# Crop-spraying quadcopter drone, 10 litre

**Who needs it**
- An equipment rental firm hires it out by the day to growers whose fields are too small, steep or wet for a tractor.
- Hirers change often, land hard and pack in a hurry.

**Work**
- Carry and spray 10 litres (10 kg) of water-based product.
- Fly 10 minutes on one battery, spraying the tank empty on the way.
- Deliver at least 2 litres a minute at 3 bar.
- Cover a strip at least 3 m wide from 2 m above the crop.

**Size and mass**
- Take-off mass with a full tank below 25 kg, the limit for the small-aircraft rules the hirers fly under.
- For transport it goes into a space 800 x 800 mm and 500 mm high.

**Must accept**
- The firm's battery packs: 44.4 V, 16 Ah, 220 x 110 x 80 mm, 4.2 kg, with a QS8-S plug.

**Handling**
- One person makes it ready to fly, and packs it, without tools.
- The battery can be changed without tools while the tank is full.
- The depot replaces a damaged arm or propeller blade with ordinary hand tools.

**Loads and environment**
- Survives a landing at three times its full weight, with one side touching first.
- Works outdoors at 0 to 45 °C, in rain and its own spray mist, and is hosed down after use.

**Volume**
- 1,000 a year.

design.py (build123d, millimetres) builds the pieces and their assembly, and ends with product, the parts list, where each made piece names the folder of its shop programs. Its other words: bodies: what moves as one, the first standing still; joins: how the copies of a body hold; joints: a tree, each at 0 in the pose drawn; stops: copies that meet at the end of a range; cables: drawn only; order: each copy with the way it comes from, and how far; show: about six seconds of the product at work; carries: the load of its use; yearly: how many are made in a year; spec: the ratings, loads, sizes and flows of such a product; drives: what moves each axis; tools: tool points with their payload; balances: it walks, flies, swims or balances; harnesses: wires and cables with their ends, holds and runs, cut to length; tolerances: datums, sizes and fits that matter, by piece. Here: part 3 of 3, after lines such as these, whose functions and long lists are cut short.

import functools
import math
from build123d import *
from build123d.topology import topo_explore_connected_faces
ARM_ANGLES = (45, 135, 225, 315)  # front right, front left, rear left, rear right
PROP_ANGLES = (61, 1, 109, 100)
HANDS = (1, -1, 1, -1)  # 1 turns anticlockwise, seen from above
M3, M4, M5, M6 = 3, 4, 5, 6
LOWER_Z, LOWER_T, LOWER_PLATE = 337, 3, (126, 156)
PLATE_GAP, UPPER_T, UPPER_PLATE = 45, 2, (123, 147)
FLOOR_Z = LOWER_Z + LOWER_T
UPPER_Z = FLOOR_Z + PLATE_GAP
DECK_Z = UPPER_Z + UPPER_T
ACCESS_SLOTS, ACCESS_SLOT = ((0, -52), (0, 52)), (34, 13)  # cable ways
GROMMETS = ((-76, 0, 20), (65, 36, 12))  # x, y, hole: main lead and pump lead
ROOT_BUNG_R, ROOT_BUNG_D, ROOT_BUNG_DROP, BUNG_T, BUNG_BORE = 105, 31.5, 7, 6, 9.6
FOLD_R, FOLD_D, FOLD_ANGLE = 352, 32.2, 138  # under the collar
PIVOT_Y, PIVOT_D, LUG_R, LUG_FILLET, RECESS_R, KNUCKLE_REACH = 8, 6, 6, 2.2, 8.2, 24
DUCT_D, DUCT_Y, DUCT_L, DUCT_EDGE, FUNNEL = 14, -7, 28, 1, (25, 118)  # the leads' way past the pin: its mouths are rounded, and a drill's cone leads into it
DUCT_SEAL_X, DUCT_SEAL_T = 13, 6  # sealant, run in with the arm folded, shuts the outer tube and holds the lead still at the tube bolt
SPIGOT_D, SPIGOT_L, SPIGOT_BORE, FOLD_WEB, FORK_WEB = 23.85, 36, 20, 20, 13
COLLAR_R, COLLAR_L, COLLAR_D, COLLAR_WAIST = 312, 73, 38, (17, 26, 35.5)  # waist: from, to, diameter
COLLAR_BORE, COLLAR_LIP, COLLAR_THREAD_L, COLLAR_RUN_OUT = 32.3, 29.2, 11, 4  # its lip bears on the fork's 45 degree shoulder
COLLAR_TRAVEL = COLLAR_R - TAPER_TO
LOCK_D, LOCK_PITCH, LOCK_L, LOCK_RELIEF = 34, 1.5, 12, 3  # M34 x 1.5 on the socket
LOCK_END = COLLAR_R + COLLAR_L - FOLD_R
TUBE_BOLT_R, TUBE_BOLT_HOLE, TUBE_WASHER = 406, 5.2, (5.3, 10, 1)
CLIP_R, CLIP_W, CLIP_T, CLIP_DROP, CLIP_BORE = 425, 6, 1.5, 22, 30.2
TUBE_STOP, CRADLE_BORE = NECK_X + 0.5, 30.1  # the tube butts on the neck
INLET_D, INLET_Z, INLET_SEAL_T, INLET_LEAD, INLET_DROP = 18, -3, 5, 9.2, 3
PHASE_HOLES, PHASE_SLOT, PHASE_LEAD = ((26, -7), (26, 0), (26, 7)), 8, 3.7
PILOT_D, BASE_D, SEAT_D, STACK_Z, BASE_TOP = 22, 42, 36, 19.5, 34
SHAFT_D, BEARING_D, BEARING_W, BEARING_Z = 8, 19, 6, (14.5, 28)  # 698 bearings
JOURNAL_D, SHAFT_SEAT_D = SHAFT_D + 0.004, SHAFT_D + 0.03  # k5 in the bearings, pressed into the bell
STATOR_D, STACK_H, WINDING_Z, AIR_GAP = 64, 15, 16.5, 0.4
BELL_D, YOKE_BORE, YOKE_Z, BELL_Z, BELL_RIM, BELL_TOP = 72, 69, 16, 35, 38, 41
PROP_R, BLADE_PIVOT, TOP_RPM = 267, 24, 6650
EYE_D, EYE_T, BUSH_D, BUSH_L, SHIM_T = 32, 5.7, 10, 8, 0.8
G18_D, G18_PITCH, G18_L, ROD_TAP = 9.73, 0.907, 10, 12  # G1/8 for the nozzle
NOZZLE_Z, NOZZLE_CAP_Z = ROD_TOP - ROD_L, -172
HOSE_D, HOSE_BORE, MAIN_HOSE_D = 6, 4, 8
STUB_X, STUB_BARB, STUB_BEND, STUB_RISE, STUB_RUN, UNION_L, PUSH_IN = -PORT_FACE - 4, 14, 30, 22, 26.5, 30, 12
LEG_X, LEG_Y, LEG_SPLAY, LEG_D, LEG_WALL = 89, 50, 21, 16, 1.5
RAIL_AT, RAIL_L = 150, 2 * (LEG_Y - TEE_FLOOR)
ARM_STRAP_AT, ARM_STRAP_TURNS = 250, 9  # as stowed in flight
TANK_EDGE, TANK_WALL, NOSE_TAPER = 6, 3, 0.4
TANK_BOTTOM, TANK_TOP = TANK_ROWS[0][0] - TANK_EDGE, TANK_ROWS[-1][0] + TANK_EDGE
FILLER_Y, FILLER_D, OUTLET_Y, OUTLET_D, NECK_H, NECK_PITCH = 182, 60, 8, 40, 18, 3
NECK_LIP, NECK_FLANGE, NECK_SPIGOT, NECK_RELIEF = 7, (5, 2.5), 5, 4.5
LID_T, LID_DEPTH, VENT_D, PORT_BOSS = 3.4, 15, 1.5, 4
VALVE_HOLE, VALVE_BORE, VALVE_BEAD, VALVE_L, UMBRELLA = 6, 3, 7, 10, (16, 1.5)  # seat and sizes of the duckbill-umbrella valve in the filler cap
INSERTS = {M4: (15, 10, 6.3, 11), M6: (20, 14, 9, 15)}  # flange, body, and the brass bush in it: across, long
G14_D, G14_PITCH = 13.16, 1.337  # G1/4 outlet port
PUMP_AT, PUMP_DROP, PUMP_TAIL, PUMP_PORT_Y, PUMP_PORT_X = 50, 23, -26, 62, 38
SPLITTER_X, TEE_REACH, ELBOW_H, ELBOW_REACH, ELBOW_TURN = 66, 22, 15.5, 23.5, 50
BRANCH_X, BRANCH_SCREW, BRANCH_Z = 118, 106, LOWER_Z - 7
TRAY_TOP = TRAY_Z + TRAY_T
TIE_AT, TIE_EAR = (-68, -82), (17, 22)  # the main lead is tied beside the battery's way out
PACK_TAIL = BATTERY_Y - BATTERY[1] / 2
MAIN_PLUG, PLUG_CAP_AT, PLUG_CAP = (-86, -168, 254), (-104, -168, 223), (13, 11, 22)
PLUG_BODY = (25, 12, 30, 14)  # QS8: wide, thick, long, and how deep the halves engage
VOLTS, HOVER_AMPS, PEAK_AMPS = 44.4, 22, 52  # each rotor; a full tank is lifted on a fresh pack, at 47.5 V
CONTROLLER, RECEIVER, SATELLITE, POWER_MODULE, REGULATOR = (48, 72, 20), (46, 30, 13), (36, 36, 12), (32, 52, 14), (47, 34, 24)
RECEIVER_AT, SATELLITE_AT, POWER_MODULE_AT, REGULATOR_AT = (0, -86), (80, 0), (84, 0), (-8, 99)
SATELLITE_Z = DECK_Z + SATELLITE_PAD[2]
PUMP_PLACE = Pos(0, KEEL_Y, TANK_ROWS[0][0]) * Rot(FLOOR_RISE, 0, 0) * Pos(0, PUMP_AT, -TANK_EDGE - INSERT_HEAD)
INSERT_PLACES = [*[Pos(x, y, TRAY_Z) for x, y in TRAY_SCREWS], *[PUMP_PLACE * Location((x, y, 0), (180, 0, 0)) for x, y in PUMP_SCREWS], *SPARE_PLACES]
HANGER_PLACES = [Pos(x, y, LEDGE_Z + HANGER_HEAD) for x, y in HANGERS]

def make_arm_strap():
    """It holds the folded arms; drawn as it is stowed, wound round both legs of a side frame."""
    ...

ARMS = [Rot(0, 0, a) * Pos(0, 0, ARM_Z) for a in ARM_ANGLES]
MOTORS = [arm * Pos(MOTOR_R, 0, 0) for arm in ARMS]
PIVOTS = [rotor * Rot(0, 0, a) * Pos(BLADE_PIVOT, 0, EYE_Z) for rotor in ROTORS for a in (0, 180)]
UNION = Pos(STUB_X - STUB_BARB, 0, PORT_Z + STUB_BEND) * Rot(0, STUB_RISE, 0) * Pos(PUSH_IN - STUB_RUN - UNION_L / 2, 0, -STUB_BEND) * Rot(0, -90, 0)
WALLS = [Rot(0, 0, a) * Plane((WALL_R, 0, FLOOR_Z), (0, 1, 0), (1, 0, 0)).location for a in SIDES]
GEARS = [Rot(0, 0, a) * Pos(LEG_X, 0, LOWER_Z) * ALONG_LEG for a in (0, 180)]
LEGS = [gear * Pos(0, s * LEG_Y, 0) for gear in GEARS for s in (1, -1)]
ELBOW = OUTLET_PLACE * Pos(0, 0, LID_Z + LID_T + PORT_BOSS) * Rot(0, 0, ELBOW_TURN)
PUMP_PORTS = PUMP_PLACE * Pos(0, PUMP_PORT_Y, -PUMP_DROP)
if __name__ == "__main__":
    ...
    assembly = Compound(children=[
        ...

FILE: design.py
        GEARS[1] * Pos(0, 0, -ARM_STRAP_AT) * make_arm_strap(),  # Arm strap-1
    ])


# ---- The product

def point(place, x=0, y=0, z=0):
    return [round(v, 3) for v in (place * Pos(x, y, z)).position]


def way(place, x=0, y=0, z=0):
    return [round(v, 6) for v in (place * Pos(x, y, z)).position - place.position]


def copies(piece, *numbers):
    return [f"{piece}-{k}" for k in numbers]


def each(piece, count, n=1):
    """The n-th set of so many copies."""
    return copies(piece, *range((n - 1) * count + 1, n * count + 1))


def put(what, source=None, travel=40):
    return {"put": [what] if isinstance(what, str) else what, **({"from": source, "travel": travel} if source else {})}


def poured(what):
    return put(what) | {"in_place": "poured"}


def thread(male, d, pitch, start, stop):
    return {"male": male, "d": d, "pitch": pitch, "from": list(start), "to": list(stop)}


def made(name, material, finish, **more):
    return name, {"folder": name.lower().replace(" ", "_"), "material": material, "finish": finish, **more}


def unit(name, sold_as, material, finish, grams, **more):
    return name, {"bought": sold_as, "material": material, "finish": finish, "grams": grams, **more}


UP, DOWN, RIGHT, LEFT, FRONT, REAR = [0, 0, 1], [0, 0, -1], [1, 0, 0], [-1, 0, 0], [0, 1, 0], [0, -1, 0]
ALLOY, CASTING, NYLON, LAMINATE = "aluminium 6061-T6", "aluminium A380", "PA6-GF30", "phenolic laminate"
ANODISED, BLACK, CARBON, MILKY = "#191a1e anodised", "black plastic", "#1c1d21 plastic", "#eeeef0 plastic"
MOTOR_KIT = "frameless brushless outrunner motor, stator 64 x 15, 190 KV, sensorless, 50 V, 40 A, 60 A peak"
SPIN_INSERT = "spin-weld tank fitting, polyethylene, closed end, with moulded-in brass thread M{}"
NOZZLE_SET = "flat fan nozzle 110-015 with anti-drip valve and cap, G1/8 male"
PACK = "lithium polymer battery 12S 44.4 V 16 Ah with protection board, fuse, thermistor, QS8-S anti-spark lead and charging socket"

PIECES = dict([
    *[made(name, LAMINATE, CARBON) for name in ("Lower plate", "Upper plate", "Access plate")],
    made("Battery tray", "aluminium 5052-H32", ANODISED),
    *[made(name, ALLOY, ANODISED) for name in ("Root saddle", "Root cap", "Inner arm", "Fold fork", "Arm tube", "Mount cap", "Motor base", "Rotor bell", "Propeller hub", "Hub strap", "Rod mount", "Leg", "Leg rail", "Skid")],
    made("Fold socket", ALLOY, ANODISED, threads=[thread(True, LOCK_D, LOCK_PITCH, (LOCK_END - LOCK_L, 0, 0), (LOCK_END, 0, 0))]),
    made("Drop rod", ALLOY, ANODISED, threads=[thread(False, G18_D, G18_PITCH, (0, 0, 0), (0, 0, ROD_TAP))]),
    made("Lock collar", ALLOY, ANODISED, threads=[thread(False, LOCK_D, LOCK_PITCH, (COLLAR_L, 0, 0), (COLLAR_L - COLLAR_THREAD_L, 0, 0))]),
    *[made(name, CASTING, "black paint") for name in ("Motor mount", "Leg socket")],
    *[made(name, NYLON, BLACK) for name in ("Mount cover", "Motor guard", "Leg tee", "Tank bracket")],
    *[made(name, NYLON, "#55555e plastic") for name in ("Propeller blade CCW", "Propeller blade CW")],
    made("Canopy", "ABS", "#4a5f85 paint"),
    *[made(name, "FR4", BLACK) for name in ("Distribution board", "Drive board")],
    made("Side wall", "ABS", BLACK),
    made("Hose clip", "PA6", BLACK),
    made("Lamp lens", "PC", "#25d586 plastic"),
    made("Motor shaft", "stainless steel 420", "stainless steel"),
    *[made(name, "rubber EPDM", "black rubber") for name in ("Root boot", "Root bung")],
    *[made(name, "foam", "black foam") for name in ("Cover gasket", "Body seal")],
    made("Skid cushion", "foam", "#5c5c66 foam"),
    made("Tank", "HDPE", MILKY),
    *[made(name, "HDPE", MILKY, threads=[thread(True, d, NECK_PITCH, (0, 0, NECK_H), (0, 0, NECK_FLANGE[1] + NECK_RELIEF))]) for name, d in (("Filler neck", FILLER_D), ("Outlet neck", OUTLET_D))],
    *[made(name, "PP", BLACK, threads=[thread(False, d, NECK_PITCH, (0, 0, -LID_DEPTH), (0, 0, -NECK_RELIEF))]) for name, d in (("Filler cap", FILLER_D), ("Outlet cap", OUTLET_D))],
    *[made(name, "silicone", "white rubber") for name in ("Filler gasket", "Outlet gasket")],
    *[(name, {"bought": size, "material": "stainless steel 304", "finish": "blackened steel"}) for size, names in {
        "ISO7380 M3x5": ["Mount keeper screw"], "ISO7380 M3x6": ["Drive screw"], "ISO7380 M3x8": ["Canopy screw", "Upper plate screw", "Motor screw", "Cover screw", "Rod screw", "Leg socket screw"],
        "ISO7380 M3x10": ["Lower plate screw"], "ISO7380 M3x12": ["Guard screw", "Tee screw"], "ISO7380 M3x16": ["Board screw"], "ISO7380 M3x30": ["Leg bolt"],
        "ISO7380 M4x10": ["Pump screw", "Tray screw"], "ISO7380 M5x45": ["Tube bolt"], "ISO7380 M6x16": ["Tank screw"],
        "ISO4762 M3x6": ["Arm keeper screw"], "ISO4762 M3x20": ["Root clamp screw"], "ISO10511 M3": ["Board nut", "Leg nut", "Tee nut"], "ISO7040 M5": ["Tube nut"], "ISO7089 M5": ["Tube washer"]}.items() for name in names],
    *[(name, {"bought": size, "material": "stainless steel 304", "finish": "stainless steel"}) for name, size in (
        ("Hub screw", "ISO4762 M3x12"), ("Mount clamp screw", "ISO4762 M3x12"), ("Pivot screw", "ISO7380 M4x16"))],
    unit("Fork dowel", "coiled spring pin 3 x 4, stainless", "stainless spring steel 301", "stainless steel", 0.15),
    unit("Fold pin", "coiled spring pin ISO 8748 6 x 22, heavy duty, stainless, 6.3 across when free", "stainless spring steel 301", "stainless steel", 3.6),
    unit("Fold bush", "plain bearing bush 6 x 8 x 10, bronze", "phosphor bronze", "bronze", 2),
    unit("Wave washer", "wave spring washer for a 19 mm bearing, 18.6 x 15.3 x 0.25, 25 N, stainless", "stainless spring steel 301", "stainless steel", 0.17, flexible=True),
    *[unit(name, "neutral-cure silicone sealant", "silicone", "black rubber", grams) for name, grams in (("Duct seal", 0.6), ("Inlet seal", 1.3), ("Phase seal", 0.5), ("Main lead seal", 0.4), ("Pump lead seal", 0.2))],
    unit("Vent membrane", "self-adhesive breather vent, membrane on a polyester carrier, 8 across", "PET", "white plastic", 0.02),
    unit("Hose clamp", "stepless ear clamp 8.7, 5 wide, stainless", "stainless steel 304", "stainless steel", 0.7),
    unit("Satellite pad", "self-adhesive foam mounting pad 24 x 24 x 10", "foam", "black foam", 1),
    *[(name, {"bought": "INSERT M3x6"}) for name in ("Wall insert", "Cover insert")],
    *[(name, {"bought": "BEARING 698"}) for name in ("Bearing outer ring", "Bearing inner ring")],
    *[unit(name, SPIN_INSERT.format(d), "HDPE", MILKY, grams) for name, d, grams in (("Tank boss", M4, 1), ("Hanger boss", M6, 2))],
    *[unit(name, SPIN_INSERT.format(d), "brass C360", "brass", grams, threads=[thread(False, d, pitch, (0, 0, 0), (0, 0, 1 - INSERTS[d][3]))])
      for name, d, pitch, grams in (("Tank insert", M4, 0.7, 1.8), ("Hanger insert", M6, 1, 5))],
    unit("Standoff", "hexagon standoff M3 x 45, female-female, aluminium", ALLOY, ANODISED, 2.5, threads=[thread(False, M3, 0.5, (0, 0, 0), (0, 0, 10)), thread(False, M3, 0.5, (0, 0, PLATE_GAP), (0, 0, PLATE_GAP - 10))]),
    unit("Board spacer", "spacer sleeve 3.2 x 6 x 6, nylon", "PA6", BLACK, 0.15),
    unit("Pivot bush", f"spacer sleeve 4.1 x {BUSH_D} x {BUSH_L}, stainless", "stainless steel 304", "stainless steel", 4.1),
    unit("Friction washer", "ptfe washer 10.2 x 22 x 0.8", "PTFE", "white plastic", 0.5),
    unit("Spring washer", "curved spring washer 10.5 x 18 x 0.5, 1.6 high, stainless", "stainless spring steel 301", "stainless steel", 0.7, flexible=True),
    unit("Circlip", "shaft circlip DIN 471 8 x 0.8, stainless", "stainless spring steel 301", "stainless steel", 0.2, flexible=True),
    unit("Main grommet", "rubber grommet for a 20 mm hole, 20 x 15, 3 mm panel", "rubber", "black rubber", 2),
    unit("Plug cap", "QS8 dust cap on a tether", "silicone", "black rubber", 2),
    unit("Pump grommet", "rubber grommet for a 12 mm hole, 12 x 8, 3 mm panel", "rubber", "black rubber", 0.9),
    unit("Key hole plug", "silicone blanking plug with a head, for a 3.4 mm hole", "silicone", "black rubber", 0.1),
    unit("Breather valve", f"duckbill-umbrella combination valve for a {VALVE_HOLE} mm hole, fluorosilicone, air in at 3 mbar, out at 20 mbar", "silicone", "black rubber", 0.5),
    unit("Strainer", "thimble strainer 50 mesh, push-in, for a 26 mm bore", "PP", "#2a5db0 plastic", 3),
    unit("Skid plug", "tube plug for 16 x 1.5 round tube", "LDPE", BLACK, 1.5),
    unit("Thermal pad", "silicone thermal pad 3.5 mm, 5 W/mK, die cut", "silicone", "grey rubber", 8),
    unit("Motor stator", MOTOR_KIT, "copper", "copper", 200),
    unit("Motor rotor", MOTOR_KIT, "steel", "black paint", 97),
    unit("Nozzle body", NOZZLE_SET, "acetal (POM)", BLACK, 22, threads=[thread(True, G18_D, G18_PITCH, (0, 0, NOZZLE_Z), (0, 0, NOZZLE_Z + G18_L))]),
    unit("Nozzle cap", NOZZLE_SET, "acetal (POM)", "#129a70 plastic", 5),
    unit("Spray tip", NOZZLE_SET, "acetal (POM)", "#129a70 plastic", 1),
    unit("Hose barb", "hose barb fitting M5, hose 4 mm, straight, stainless, with sealing ring", "stainless steel 316", "stainless steel", 2, threads=[thread(True, M5, 0.8, (0, 0, 0), (0, 0, -4.5))]),
    unit("Nozzle hose", "PU hose 6 x 4, 52 long", "TPU", "#cfe0d4 plastic", 1, tube=HOSE_D),
    unit("Pump hose", "PU hose 8 x 5.5, 30 long", "TPU", "#cfe0d4 plastic", 1, tube=MAIN_HOSE_D),
    unit("Hose union", "push-in union, 6 mm tube, 10 bar", "acetal (POM)", BLACK, 4),
    unit("Main tee", "push-in tee, 8 mm tube, 10 bar", "acetal (POM)", BLACK, 11),
    unit("Reducing tee", "push-in reducing tee 6-8-6 with fixing lug, 10 bar", "acetal (POM)", BLACK, 9),
    unit("Outlet elbow", "push-in elbow G1/4, 8 mm tube, 10 bar", "acetal (POM)", BLACK, 10, threads=[thread(True, G14_D, G14_PITCH, (0, 0, 0), (0, 0, -7))]),
    unit("Pump", "diaphragm pump 12 V 25 W, 4 l/min, 5 bar, suppressed motor", "PP", BLACK, 340),
    unit("Battery", PACK, "PC", "#17171a plastic", 4170),
    unit("Battery socket", PACK, "PA6", "#e0b020 plastic", 10),
    unit("Battery plug", PACK, "PA6", BLACK, 20),
    unit("Main plug", "QS8-S anti-spark connector, 8 mm contacts, 110 A", "PA6", "#e0b020 plastic", 20),
    unit("Battery pad", "self-adhesive nylon glide strip 12 x 2.5, 208 long", "PA6", BLACK, 7),
    unit("Tie mount", "self-adhesive cable tie mount 19 x 19", "PA6", BLACK, 0.8),
    unit("Battery strap", "hook-and-loop strap 20 x 450", "fabric", "black fabric", 9, flexible=True),
    unit("Arm strap", "hook-and-loop strap 20 x 2500, hooks on one face and loops on the other", "fabric", "black fabric", 50, flexible=True),
    unit("Flight controller", "flight controller with gyroscopes, accelerometers and barometer, 5 V 2 W", ALLOY, ANODISED, 87),
    unit("Receiver", "radio receiver 2.4 GHz with built-in aerials, 5 V 0.7 W", "ABS", BLACK, 17),
    unit("Satellite unit", "GNSS receiver with compass, 5 V 0.4 W", "ABS", BLACK, 25),
    unit("Power module", "power module 60 V to 5 V 3 A with fuse and voltage sensing", ALLOY, ANODISED, 41),
    unit("Pump regulator", "pump regulator 15-60 V to 12 V 6 A with fuse and dry-run signal", "ABS", BLACK, 72),
])

BODIES, JOINTS, DRIVES, STOPS = {"frame": []}, [], [], []
# Each battery strap goes round the tray as well as the battery, the arm strap round both left-hand legs, and the necks are spin-welded
# Screws in tapped metal get threadlocker, and pipe threads sealing tape, which have no join of their own
JOINS = [
    ["Body seal-1", "Upper plate-1", "glue"], ["Flight controller-1", "Access plate-1", "glue"], ["Receiver-1", "Upper plate-1", "glue"],
    ["Satellite pad-1", "Upper plate-1", "glue"], ["Satellite unit-1", "Satellite pad-1", "glue"], ["Hose clamp-1", "Pump hose-1", "crimp"],
    *[[wall, "Lower plate-1", "glue"] for wall in each("Side wall", 4)],
    *[[f"{a} gasket-1", f"{a} cap-1", "snap"] for a in ("Filler", "Outlet")], ["Breather valve-1", "Filler cap-1", "snap"],
    ["Power module-1", "Lower plate-1", "glue"], ["Pump regulator-1", "Lower plate-1", "glue"], ["Pump hose-1", "Pump-1", "press"], ["Pump hose-1", "Main tee-1", "press"],
    *[[boss, "Tank-1", "weld"] for boss in (*each("Tank boss", len(INSERT_PLACES)), *each("Hanger boss", 4))],
    ["Filler neck-1", "Tank-1", "weld"], ["Outlet neck-1", "Tank-1", "weld"], ["Battery socket-1", "Battery-1", "glue"], ["Main plug-1", "Battery plug-1", "press"],
    *[[grommet, "Lower plate-1", "snap"] for grommet in ("Main grommet-1", "Pump grommet-1")],
    *[[stopper, "Upper plate-1", "press"] for stopper in each("Key hole plug", 8)], ["Strainer-1", "Outlet neck-1", "press"],
    *[[pad, "Battery tray-1", "glue"] for pad in (*each("Battery pad", 2), "Tie mount-1")],
    *[[strap, "Battery-1", "tie"] for strap in each("Battery strap", 2)], ["Arm strap-1", "Leg-3", "tie"],
]

ON_ARM = {"Fold socket": 1, "Arm tube": 1, "Tube bolt": 1, "Tube washer": 2, "Tube nut": 1, "Hose clip": 1, "Motor mount": 1, "Mount cap": 1, "Mount clamp screw": 4, "Motor base": 1, "Motor screw": 4, "Motor stator": 1,
          "Bearing outer ring": 2, "Thermal pad": 1, "Drive board": 1, "Drive screw": 2, "Mount cover": 1, "Cover gasket": 1, "Lamp lens": 1, "Motor guard": 1, "Cover screw": 2, "Guard screw": 2, "Cover insert": 2,
          "Fold bush": 1, "Duct seal": 1, "Mount keeper screw": 1, "Inlet seal": 1, "Phase seal": 1, "Wave washer": 1, "Vent membrane": 1,
          "Rod mount": 1, "Rod screw": 2, "Drop rod": 1, "Nozzle body": 1, "Nozzle cap": 1, "Spray tip": 1, "Hose barb": 1, "Nozzle hose": 1, "Hose union": 1}
ON_ROTOR = {"Motor rotor": 1, "Rotor bell": 1, "Motor shaft": 1, "Bearing inner ring": 2, "Circlip": 1, "Propeller hub": 1, "Hub screw": 4, "Hub strap": 1, "Pivot bush": 2, "Friction washer": 4, "Spring washer": 2, "Pivot screw": 2}
UNLOCKED = COLLAR_TRAVEL / LOCK_PITCH * 360
PARK_ANGLE, BLADE_SWING = -25, 105  # a propeller is turned clear of its neighbours for folding; its blades have no stop of their own
PARKED = {f"rotor {n}": hand * ((a + PARK_ANGLE - p + 90) % 180 - 90) for n, (a, p, hand) in enumerate(zip(ARM_ANGLES, PROP_ANGLES, HANDS), 1)}


def blades(n):
    return each("Propeller blade CCW" if HANDS[n - 1] > 0 else "Propeller blade CW", 2, (n + 1) // 2)


for n, (arm, motor) in enumerate(zip(ARMS, MOTORS), 1):
    BODIES[f"collar {n}"] = [f"Lock collar-{n}"]
    BODIES[f"arm {n}"] = [copy for piece, count in ON_ARM.items() for copy in each(piece, count, n)]
    BODIES[f"rotor {n}"] = [copy for piece, count in ON_ROTOR.items() for copy in each(piece, count, n)]
    JOINS += [[f"{a}-{n}", f"{b}-{n}", how] for a, b, how in (
        ("Root boot", "Inner arm", "press"), ("Fold fork", "Inner arm", "glue"), ("Fork dowel", "Fold fork", "press"), ("Fold pin", "Fold fork", "press"), ("Arm tube", "Fold socket", "glue"),
        ("Fold bush", "Fold socket", "press"), ("Duct seal", "Fold socket", "glue"), ("Inlet seal", "Motor mount", "glue"), ("Phase seal", "Motor mount", "glue"), ("Vent membrane", "Mount cover", "glue"),
        ("Hose clip", "Arm tube", "glue"), ("Mount cap", "Arm tube", "clamp"), ("Motor stator", "Motor base", "glue"), ("Motor rotor", "Rotor bell", "glue"), ("Motor shaft", "Rotor bell", "press"),
        ("Lamp lens", "Mount cover", "glue"), ("Drop rod", "Rod mount", "glue"), ("Root bung", "Inner arm", "press"), ("Nozzle hose", "Hose barb", "press"), ("Hose union", "Nozzle hose", "press"))]
    JOINS += [[copy, f"{b}-{n}", how] for a, b, how in (("Bearing inner ring", "Motor shaft", "press"), ("Wall insert", "Side wall", "press"),
                                                        ("Cover insert", "Mount cover", "press"), ("Root cap", "Inner arm", "clamp")) for copy in each(a, 2, n)]
    JOINS += [[f"Bearing outer ring-{2 * n - 1}", f"Motor base-{n}", "glue"]]
    JOINS += [[f"{a}-{n}", f"Skid-{(n + 1) // 2}", "press"] for a in ("Skid cushion", "Skid plug")]
    JOINTS += [
        # The collar leaves its thread after eight turns and slides the rest of the way
        {"name": f"lock {n}", "type": "screw", "on": "frame", "moves": f"collar {n}", "at": point(arm, COLLAR_R), "axis": way(arm, -1), "pitch": LOCK_PITCH, "range": [0, UNLOCKED], "comes_out": True},
        # The collar locks the open arm. The spring pin brakes in its bush with about 1.6 N m, 5 N at the motor; for carrying, the arm strap holds the folded one.
        {"name": f"fold {n}", "type": "hinge", "on": "frame", "moves": f"arm {n}", "at": point(arm, FOLD_R, PIVOT_Y), "axis": UP, "range": [0, FOLD_ANGLE],
         "after": {f"lock {n}": UNLOCKED, **PARKED}, "holds_by": [f"Fold pin-{n}", f"Fold bush-{n}"]},
        {"name": f"rotor {n}", "type": "hinge", "on": f"arm {n}", "moves": f"rotor {n}", "at": point(motor, z=STACK_Z), "axis": [0, 0, HANDS[n - 1]]}]
    STOPS += [{"joint": f"fold {n}", "at": at, "between": [f"Fold socket-{n}", f"Fold fork-{n}"]} for at in (0, FOLD_ANGLE)]
    DRIVES.append({"joint": f"rotor {n}", "by": [f"Motor stator-{n}", f"Motor rotor-{n}"], "rated": 2.0, "peak": 3.0, "speed": TOP_RPM * 6})
    for k, copy in enumerate(blades(n)):
        name = f"blade {n}{'ab'[k]}"
        BODIES[name] = [copy]
        JOINTS.append({"name": name, "type": "hinge", "on": f"rotor {n}", "moves": name, "at": point(PIVOTS[2 * n - 2 + k]), "axis": UP, "range": [-BLADE_SWING, BLADE_SWING], "holds_by": [f"Friction washer-{4 * n - 2 + 2 * k}", copy]})  # under its spring washer


def side_frame_steps(n):
    gear = GEARS[n - 1]
    out, back, down, ends = way(gear, 1), way(gear, -1), way(gear, z=-1), (way(gear, y=1), way(gear, y=-1))
    legs, rail_tees, skid_tees = each("Leg", 2, n), each("Leg tee", 2, n), each("Leg tee", 2, n + 2)
    skid = [put(f"Skid-{n}"), *[put(what[k], ends[k], 180) for what in (skid_tees, each("Skid cushion", 2, n), each("Skid plug", 2, n)) for k in (0, 1)]]
    steps = [put(f"Leg rail-{n}"), *[put(rail_tees[k], ends[k]) for k in (0, 1)], put(legs, down, 200), *([put("Arm strap-1", down, 120)] if n == 2 else []), {"group": f"skid {n}", "steps": skid}, put(f"@skid {n}", down),
             put(each("Leg bolt", 4, n), back), put(each("Leg nut", 4, n), out), put(each("Leg bolt", 4, n + 2), out), put(each("Leg nut", 4, n + 2), back)]

    def bolts(row):
        return [step for k in (0, 1) for step in (put(each("Leg bolt", 2, n + row)[k], ends[k]), put(each("Leg nut", 2, n + row)[k], ends[1 - k], 15))]
    return [{"group": f"side frame {n}", "steps": steps}, put(f"@side frame {n}", down, 160), *bolts(8), put(each("Leg socket", 2, n), way(gear, z=1)), *bolts(10)]


def arm_steps(n):
    """Each bearing is pressed on by its inner ring. The arm is built from the motor inward, piece by piece over the drive's lead."""
    arm = ARMS[n - 1]
    out, inward = way(arm, 1), way(arm, -1)
    rings = [[f"Bearing outer ring-{k}", f"Bearing inner ring-{k}"] for k in (2 * n - 1, 2 * n)]
    bell = [put(f"Rotor bell-{n}"), put(f"Motor shaft-{n}", UP), put(rings[1], DOWN), put(f"Motor rotor-{n}", DOWN)]
    drive = [put(f"Drive board-{n}"), put(f"Thermal pad-{n}", UP)]
    motor = [put(f"Motor base-{n}"), put(f"Motor stator-{n}", UP), put(f"Wave washer-{n}", UP), {"group": f"bell {n}", "steps": bell}, put(f"@bell {n}", UP), put(rings[0], DOWN), put(f"Circlip-{n}", DOWN),
             put(f"Motor mount-{n}", DOWN), put(each("Motor screw", 4, n), DOWN), poured(f"Phase seal-{n}"),
             {"group": f"drive {n}", "steps": drive}, put(f"@drive {n}", DOWN), put(each("Drive screw", 2, n), DOWN), poured(f"Inlet seal-{n}")]
    hinge = [put(f"Fold socket-{n}"), put(f"Fold bush-{n}", UP), put(f"Fold fork-{n}", inward), put(f"Fold pin-{n}", UP), put(f"Lock collar-{n}", inward, 120)]
    steps = [*motor, put(f"Arm tube-{n}", inward), put(f"Mount keeper screw-{n}", DOWN), put(f"Mount cap-{n}", UP), put(each("Mount clamp screw", 4, n), UP), put(f"Hose clip-{n}", inward, 50),
             {"group": f"hinge {n}", "steps": hinge}, put(f"@hinge {n}", inward), poured(f"Duct seal-{n}"), *[put(washer, way(arm, y=s)) for washer, s in zip(each("Tube washer", 2, n), (1, -1))],
             put(f"Tube bolt-{n}", way(arm, y=1), 50), put(f"Tube nut-{n}", way(arm, y=-1)), put(f"Inner arm-{n}", inward, 50), put(f"Fork dowel-{n}", UP), put(f"Root boot-{n}", inward, 90), put(f"Root bung-{n}", inward)]
    return [{"group": f"arm {n}", "steps": steps}, put(f"@arm {n}", UP, 60), put(each("Root cap", 2, n), UP), put(f"Arm keeper screw-{n}", UP), put(each("Root clamp screw", 4, n), UP)]


def nozzle_steps(n):
    inward = way(ARMS[n - 1], -1)
    cover = [put(f"Mount cover-{n}"), put(each("Cover insert", 2, n), DOWN), put(f"Lamp lens-{n}", DOWN), put([f"Cover gasket-{n}", f"Vent membrane-{n}"], UP)]
    rod = [put(f"Rod mount-{n}"), put(f"Hose barb-{n}", inward), put(f"Drop rod-{n}", DOWN), put(f"Nozzle hose-{n}", inward), put(f"Hose union-{n}", way(MOTORS[n - 1] * UNION, z=1))]
    return [{"group": f"cover {n}", "steps": cover}, *[put(what, DOWN) for what in (f"@cover {n}", each("Cover screw", 2, n))], put(f"Motor guard-{n}", way(ARMS[n - 1], 1)), put(each("Guard screw", 2, n), DOWN),
            {"group": f"rod {n}", "steps": rod}, *[put(what, DOWN) for what in (f"@rod {n}", each("Rod screw", 2, n), [f"Nozzle body-{n}", f"Spray tip-{n}", f"Nozzle cap-{n}"])]]


def propeller_steps(n):
    washers = each("Friction washer", 4, n)
    return [put(what, UP) for what in (f"Propeller hub-{n}", each("Hub screw", 4, n), each("Pivot bush", 2, n), washers[::2], blades(n), washers[1::2], each("Spring washer", 2, n), f"Hub strap-{n}", each("Pivot screw", 2, n))]


def lid_steps(name, side, inside):
    return [{"group": f"{name} lid", "steps": [put(f"{name} cap-1"), put(f"{name} gasket-1", inside)]}, put(f"@{name} lid", side)]


FOUR = (1, 2, 3, 4)
ORDER = [
    put("Tank-1"), put("Filler neck-1", UP), put("Outlet neck-1", DOWN),
    *[put([f"{name} boss-{k}", f"{name} insert-{k}"], way(at, z=1)) for name, places in (("Tank", INSERT_PLACES), ("Hanger", HANGER_PLACES)) for k, at in enumerate(places, 1)],
    put("Strainer-1", DOWN), *lid_steps("Outlet", DOWN, UP), put("Outlet elbow-1", DOWN),
    *[put(what, way(PUMP_PLACE, z=-1)) for what in ("Pump-1", each("Pump screw", 4))], *[put(what, RIGHT) for what in ("Pump hose-1", "Hose clamp-1", "Main tee-1")],
    *[put(what, UP) for what in ("Battery tray-1", each("Tray screw", 4), each("Battery pad", 2), "Tie mount-1", each("Tank bracket", 4), each("Tank screw", 4))],
    *side_frame_steps(1), *side_frame_steps(2),
    {"group": "floor", "steps": [
        put("Distribution board-1"), put(each("Board spacer", 4), DOWN), put("Lower plate-1", DOWN), put(each("Board screw", 4), DOWN), put(each("Board nut", 4), UP), put(["Main grommet-1", "Pump grommet-1"], UP), poured("Main lead seal-1"),
        put([*each("Root saddle", 4), *each("Standoff", 4)], UP), put(each("Lower plate screw", 20), DOWN), put(each("Reducing tee", 2), DOWN), put(each("Tee screw", 2), UP), put(each("Tee nut", 2), DOWN)]},
    put("@floor", UP), put(each("Leg socket screw", 16), UP), put(["Power module-1", "Pump regulator-1"], UP, 60), poured("Pump lead seal-1"),
    *[step for n in FOUR for step in arm_steps(n)],
    put(each("Side wall", 4), UP, 60), *[put(each("Wall insert", 2, n), way(WALLS[n - 1], z=1)) for n in FOUR],
    *[step for n in FOUR for step in nozzle_steps(n)],
    *[put(what, UP) for what in ("Upper plate-1", "Access plate-1", each("Upper plate screw", 20), each("Key hole plug", 8), "Body seal-1", "Satellite pad-1", ["Flight controller-1", "Receiver-1", "Satellite unit-1"])],
    put("Canopy-1", UP, 90), *[put(each("Canopy screw", 2, n), way(WALLS[n - 1], z=1)) for n in FOUR],
    *[step for n in FOUR for step in propeller_steps(n)],
    *lid_steps("Filler", UP, DOWN), put("Breather valve-1", UP), put(["Battery-1", "Battery socket-1", "Battery plug-1"]) | {"path": [[0, 0, 3.5], [0, -260, 0]]},
    put(each("Battery strap", 2)) | {"in_place": "threaded"}, put("Main plug-1", LEFT), put("Plug cap-1", REAR),  # the straps are laid in with the tray, and only closed here
]

# Supply and drives
#   44.4 V: battery (own fuse and protection) > QS8-S plug > main lead > distribution board; 89 A in hover with a full tank, 42 A empty, 210 A for seconds.
#   Pulling the QS8-S isolates all; its leading contact charges the capacitors through a resistor, so that it closes without a spark.
#   Each rotor: XT60 > arm lead, 22 A (52 A peak) > drive board > three phase leads. The board makes its own 12 V and 3.3 V, lights the lamp, and needs no encoder or brake.
#   Throttle: flight controller > distribution board > signal pair in each arm lead. Disarming by radio, or its loss, stops the pulses.
#   5 V 3 A: 3 A fuse > power module > flight controller > receiver and satellite unit. The module reports the pack's voltage, by which the controller lands.
#   12 V 6 A: 3 A fuse > pump regulator > pump, 2.1 A; the controller commands it and reads its dry-run line.
#   Liquid: strainer > outlet cap > pump > main tee > two risers > reducing tees > four arm lines > nozzles.


def socket(on, by, at, out, **more):
    return {"on": on, "by": by, "at": list(at), "out": out, **more}


def on_board(ref, board="Distribution board-1", **more):
    return {"board": board, "ref": f"J{ref}", **more}


def grip(by, at, along):
    return {"by": by, "after": by, "at": list(at), "along": along}


def lead(name, after, a, b, via, wires, cover=None, **more):
    """A harness from one end to one other. A wire is (net, pin at a, pin at b, size and colour, amps)."""
    run = ["a", *via, "b"]
    return {"name": name, "after": after, "ends": {"a": a, "b": b}, "runs": [{"via": run, "cover": cover} if cover else run],
            "wires": [[net, f"a.{p}", f"b.{q}", size, amps] for net, p, q, size, amps in wires], **more}


def pair(net, gauge, amps, first=(2, 1)):
    return [(net, first[0], 2, f"AWG{gauge} red silicone", amps), ("GND", first[1], 1, f"AWG{gauge} black silicone", amps)]


def signals(*nets, amps=0.15):
    colours = iter(("white", "yellow", "green", "blue"))
    return [(net, k, k, f"AWG26 {'red' if net == '+5V' else 'black' if net == 'GND' else next(colours)} silicone", amps if net in ("+5V", "GND") else 0.01) for k, net in enumerate(nets, 1)]


def hose(name, after, d, a, b, via, **holds):
    kind = "clear PU hose 6x4" if d == HOSE_D else "clear PU hose 8x5.5"
    return {"name": name, "after": after, "ends": {"a": a, "b": b}, "holds": holds, "runs": [["a", *via, "b"]], "cables": [{"kind": kind, "d": d, "from": "a", "to": "b"}]}


def controller_port(pins, x, y, out):
    return socket("Flight controller-1", f"JST GH {pins}", (x, y, DECK_Z + 10), out, row=[out[1], -out[0], 0])


def arm_harnesses(n):
    arm, motor, drive = ARMS[n - 1], MOTORS[n - 1], f"Drive board-{n}"
    sx, sy = (1 if n in (1, 4) else -1), (1 if n < 3 else -1)
    return [
        {"name": f"Arm lead {n}", "after": drive,  # soldered to the loose board
         "ends": {"feed": on_board(1 + n, after=f"@arm {n}", fitted_in_place=True, keyed="each faces its own arm"), "pulse": on_board(5 + n, after=f"@arm {n}", keyed="each lies behind its own arm's socket"),
                  "power": on_board(1, drive), "throttle": on_board(2, drive)},
         "holds": {"root": grip(f"Root bung-{n}", point(arm, ROOT_BUNG_R, 0, -ROOT_BUNG_DROP), way(arm, 1)), "tip": grip(f"Inlet seal-{n}", point(motor, TUBE_STOP + INLET_SEAL_T / 2, 0, INLET_Z - INLET_DROP), way(arm, 1)),
                   "duct": grip(f"Duct seal-{n}", point(arm, FOLD_R + DUCT_SEAL_X, DUCT_Y), way(arm, 1))},
         "runs": [["feed", 38, "root"], ["pulse", 90, point(arm, 55, 0, 8), "root"], {"via": ["root", 297, point(arm, FOLD_R - FOLD_WEB, DUCT_Y + 2), "duct"], "cover": "braid"},
                  {"via": ["duct", 252, point(arm, TUBE_BOLT_R, 0, -8.2), "tip"], "cover": "braid"}, ["tip", 36, point(motor, -20, 0, -9), "power"], ["tip", 19, "throttle"]],
         "wires": [["VBAT", "feed.2", "power.1", "AWG12 red silicone", HOVER_AMPS], ["GND", "feed.1", "power.2", "AWG12 black silicone", HOVER_AMPS],
                   [f"PWM{n}>PWM", "pulse.1", "throttle.1", "AWG26 white silicone", 0.01], ["GND", "pulse.2", "throttle.2", "AWG26 black silicone", 0.01]]},
        lead(f"Phase leads {n}", f"@drive {n}", socket(f"Motor stator-{n}", "lead", point(motor, *PHASE_HOLES[1], WINDING_Z), DOWN, row=way(motor, y=1), pitch=PHASE_HOLES[2][1]), on_board(3, drive, out=UP),
             [9.1], [(phase, k, k, "AWG14 black silicone", 28) for k, phase in enumerate("UVW", 1)]),
        hose(f"Arm line {n}", f"@rod {n}", HOSE_D, socket(f"Reducing tee-{1 if sx > 0 else 2}", "fitting", (sx * BRANCH_X, sy * TEE_REACH, BRANCH_Z), [0, sy, 0]),
             socket(f"Hose union-{n}", "fitting", point(motor * UNION, z=UNION_L / 2), way(motor * UNION, z=1)), [148, "tie", 213, "clip", 151],
             tie={"tie": f"Inner arm-{n}", "at": point(arm, 215, 0, -20), "along": way(arm, 1)}, clip={"by": f"Hose clip-{n}", "at": point(arm, CLIP_R, 0, -CLIP_DROP), "along": way(arm, 1)})]


def battery_plug(half, mate, out):
    return socket(mate, "QS8", point(Pos(*MAIN_PLUG), out[0] * PLUG_BODY[2]), out, drawn=half, row=UP)


def riser(n, start, *via):
    """It climbs the tank's flank, and is caught between that and the leg rail."""
    side = 3 - 2 * n
    return hose(f"Riser {n}", "@floor", MAIN_HOSE_D, socket("Main tee-1", "fitting", point(PUMP_PORTS, SPLITTER_X, start * TEE_REACH), way(PUMP_PORTS, y=start)),
                socket(f"Reducing tee-{n}", "fitting", (side * BRANCH_X, 0, BRANCH_Z - TEE_REACH), DOWN), [*via, [side * 138, 0, 160], point(GEARS[n - 1], -(LEG_D + MAIN_HOSE_D) / 2, 0, -RAIL_AT)])


PACK_AMPS, SEAL_Z = 4 * HOVER_AMPS + 1, LOWER_Z + LOWER_T / 2
NOSE_Y, SLOT_Y, REGULATOR_Y = CONTROLLER[1] / 2, ACCESS_SLOTS[1][1], REGULATOR_AT[1] - REGULATOR[1] / 2
HARNESSES = [
    *[harness for n in FOUR for harness in arm_harnesses(n)],
    {"name": "Main lead", "after": "Distribution board-1",  # soldered to the loose board
     "ends": {"a": on_board(1), "b": battery_plug("Main plug-1", "Battery plug-1", LEFT) | {"after": "Main plug-1", "fitted_in_place": True}},
     "holds": {"seal": grip("Main lead seal-1", (*GROMMETS[0][:2], SEAL_Z), DOWN), "tie": {"tie": "Tie mount-1", "after": "@floor", "at": [*TIE_AT, TRAY_TOP + 12], "along": REAR}},
     "runs": [["a", 92, [-52, 0, 376], "seal", 140, [-73, -22, 275], "tie"], {"via": ["tie", 150, [-105, -114, 260], [-138, -140, 258], "b"], "cover": "braid"}],
     "wires": [["VBAT", "a.1", "b.2", "AWG6 red silicone", PACK_AMPS], ["GND", "a.2", "b.1", "AWG6 black silicone", PACK_AMPS]]},
    lead("Battery lead", "Battery strap-1", socket("Battery-1", "lead", (-28, PACK_TAIL, 305), REAR, row=RIGHT, pitch=9), battery_plug("Battery plug-1", "Main plug-1", RIGHT), [], pair("VBAT", 6, PACK_AMPS),
         holds={"sleeve": {"at": [-27, -146, 274], "along": [0, -0.66, -0.75]}}, runs=[["a", 60, "sleeve"], {"via": ["sleeve", 45, "b"], "cover": "sleeve"}]),
    {"name": "Pack data lead", "after": "Battery strap-1",  # for the charger
     "ends": {"a": socket("Battery-1", "lead", (-12, PACK_TAIL, 264), REAR), "b": {"by": "open", "at": [-40, -160, 243], "out": RIGHT}},
     "runs": [["a", 80, "b"]], "cables": [{"kind": "white 4x0.08 cable", "d": 3, "from": "a", "to": "b"}]},
    lead("Power module lead", "Power module-1", on_board(11), socket("Power module-1", "lead", (POWER_MODULE_AT[0] - POWER_MODULE[0] / 2, 0, FLOOR_Z + 9), LEFT, row=FRONT, pitch=3), [62, [40, 0, 377]], pair("VPOWER", 20, 0.4)),
    lead("Regulator lead", "Pump regulator-1", on_board(12), socket("Pump regulator-1", "lead", (10, REGULATOR_Y, FLOOR_Z + 12), REAR, row=RIGHT, pitch=3), [70], pair("VPUMP", 20, 1.7)),
    lead("Pump lead", "Pump regulator-1", socket("Pump regulator-1", "JST VH 2", (REGULATOR_AT[0] + REGULATOR[0] / 2, REGULATOR_AT[1] - 9, FLOOR_Z + 16), RIGHT, row=FRONT, fitted_in_place=True),
         socket("Pump-1", "lead", point(PUMP_PLACE, 0, PUMP_TAIL, -PUMP_DROP), way(PUMP_PLACE, y=-1), row=RIGHT, pitch=3),
         [100, [46, 76, 362], [57, 56, 372], "seal", 100, [74, 58, 308], "upper", 112, "lower", 235, [135, 58, 95], [40, 46, 70]], pair("+12V", 20, 2.1), "braid",
         holds={name: {"tie": "Leg-1", "at": point(LEGS[0], 0, LEG_D / 2 + 2.5, -at), "along": way(LEGS[0], z=-1)} for name, at in (("upper", 70), ("lower", 178))}
         | {"seal": grip("Pump lead seal-1", (*GROMMETS[1][:2], SEAL_Z), DOWN)}),
    lead("Controller supply", "Flight controller-1", socket("Power module-1", "lead", (POWER_MODULE_AT[0], POWER_MODULE[1] / 2, FLOOR_Z + 9), FRONT, row=RIGHT, pitch=1.25), controller_port(4, 12, NOSE_Y, FRONT),
         [115, [62, 42, 368], [11, SLOT_Y, UPPER_Z]], signals("+5V", "VOLTS", "GND", "GND", amps=0.7)),
    lead("Throttle lead", "Flight controller-1", on_board(10, after="Distribution board-1"), controller_port(5, 0, NOSE_Y, FRONT), [90, [-9, 25, 376], [0, SLOT_Y, UPPER_Z]], signals("PWM2", "PWM3", "GND", "PWM4", "PWM1")),
    lead("Pump command", "Flight controller-1", socket("Pump regulator-1", "lead", (-12, REGULATOR_Y, FLOOR_Z + 16), REAR, row=RIGHT, pitch=1.25), controller_port(3, -12, NOSE_Y, FRONT),
         [65, [-11, SLOT_Y, UPPER_Z]], signals("PUMP", "DRY", "GND")),
    lead("Receiver lead", "Receiver-1", socket("Receiver-1", "JST GH 4", (-RECEIVER[0] / 2, RECEIVER_AT[1], DECK_Z + 6), LEFT, row=FRONT), controller_port(4, -CONTROLLER[0] / 2, -20, LEFT), [90], signals("+5V", "TX", "RX", "GND")),
    lead("Satellite lead", "Satellite unit-1", socket("Satellite unit-1", "JST GH 6", (SATELLITE_AT[0], SATELLITE[1] / 2, SATELLITE_Z + 5), FRONT, row=LEFT), controller_port(6, CONTROLLER[0] / 2, 20, RIGHT),
         [65], signals("+5V", "TX", "RX", "SCL", "SDA", "GND")),
    hose("Suction hose", "Main tee-1", MAIN_HOSE_D, socket("Outlet elbow-1", "fitting", point(ELBOW, -TEE_REACH, 0, ELBOW_H), way(ELBOW, -1)), socket("Pump-1", "fitting", point(PUMP_PORTS, -PUMP_PORT_X), LEFT), [185]),
    riser(1, -1, 340, [105, 45, 102]), riser(2, 1, 550, [10, 218, 110], [-85, 165, 114], [-126, 70, 128]),
]

product = {
    "name": "Crop-spraying quadcopter drone, 10 litres",
    "yearly": 1000,
    "pieces": PIECES,
    "bodies": BODIES,
    "joins": JOINS,
    "joints": JOINTS,
    "stops": STOPS,
    "drives": DRIVES,
    "balances": True,
    "tools": [{"on": "Tank-1", "at": [0, 33, TANK_BOTTOM + TANK_WALL], "payload_kg": 10}],
    "carries": [{"on": ["Tank-1"], "newtons": 100}],
    # The bell's press fit has to stay tight when the motor is hot
    "tolerances": {"Motor shaft": {"features": [{"at": [SHAFT_SEAT_D / 2, 0, BELL_RIM], "size": "h5"}]}, "Rotor bell": {"features": [{"at": [SHAFT_D / 2, 0, BELL_RIM], "size": "H6"}]}},
    "harnesses": HARNESSES,
    "cables": [{"d": 1.2, "finish": "black rubber", "through": [["frame", point(Pos(*MAIN_PLUG), -18, 0, -PLUG_BODY[0] / 2), DOWN], ["frame", list(PLUG_CAP_AT), [0.6, 0, -0.8]]]}],  # the cap's tether
    "order": ORDER,
    "show": [
        {"light": True, "seconds": 0.5},
        {"move": {rotor: 2160 + angle for rotor, angle in PARKED.items()}, "seconds": 3.5},
        {"move": {f"lock {n}": UNLOCKED for n in FOUR}, "seconds": 1},
        {"move": {f"fold {n}": FOLD_ANGLE for n in FOUR}, "seconds": 2},
    ],
    "spec": {"grams": 14200, "volts": 44.4, "run_hours": 0.17, "use": "outdoor, wet", "celsius": [0, 45], "rpm": TOP_RPM,
             "flows": [{"of": "water", "bar": 3, "in": point(MOTORS[0] * UNION, z=UNION_L / 2 - 2), "out": point(MOTORS[0], z=NOZZLE_CAP_Z - 16), "bore": 2}]},
}
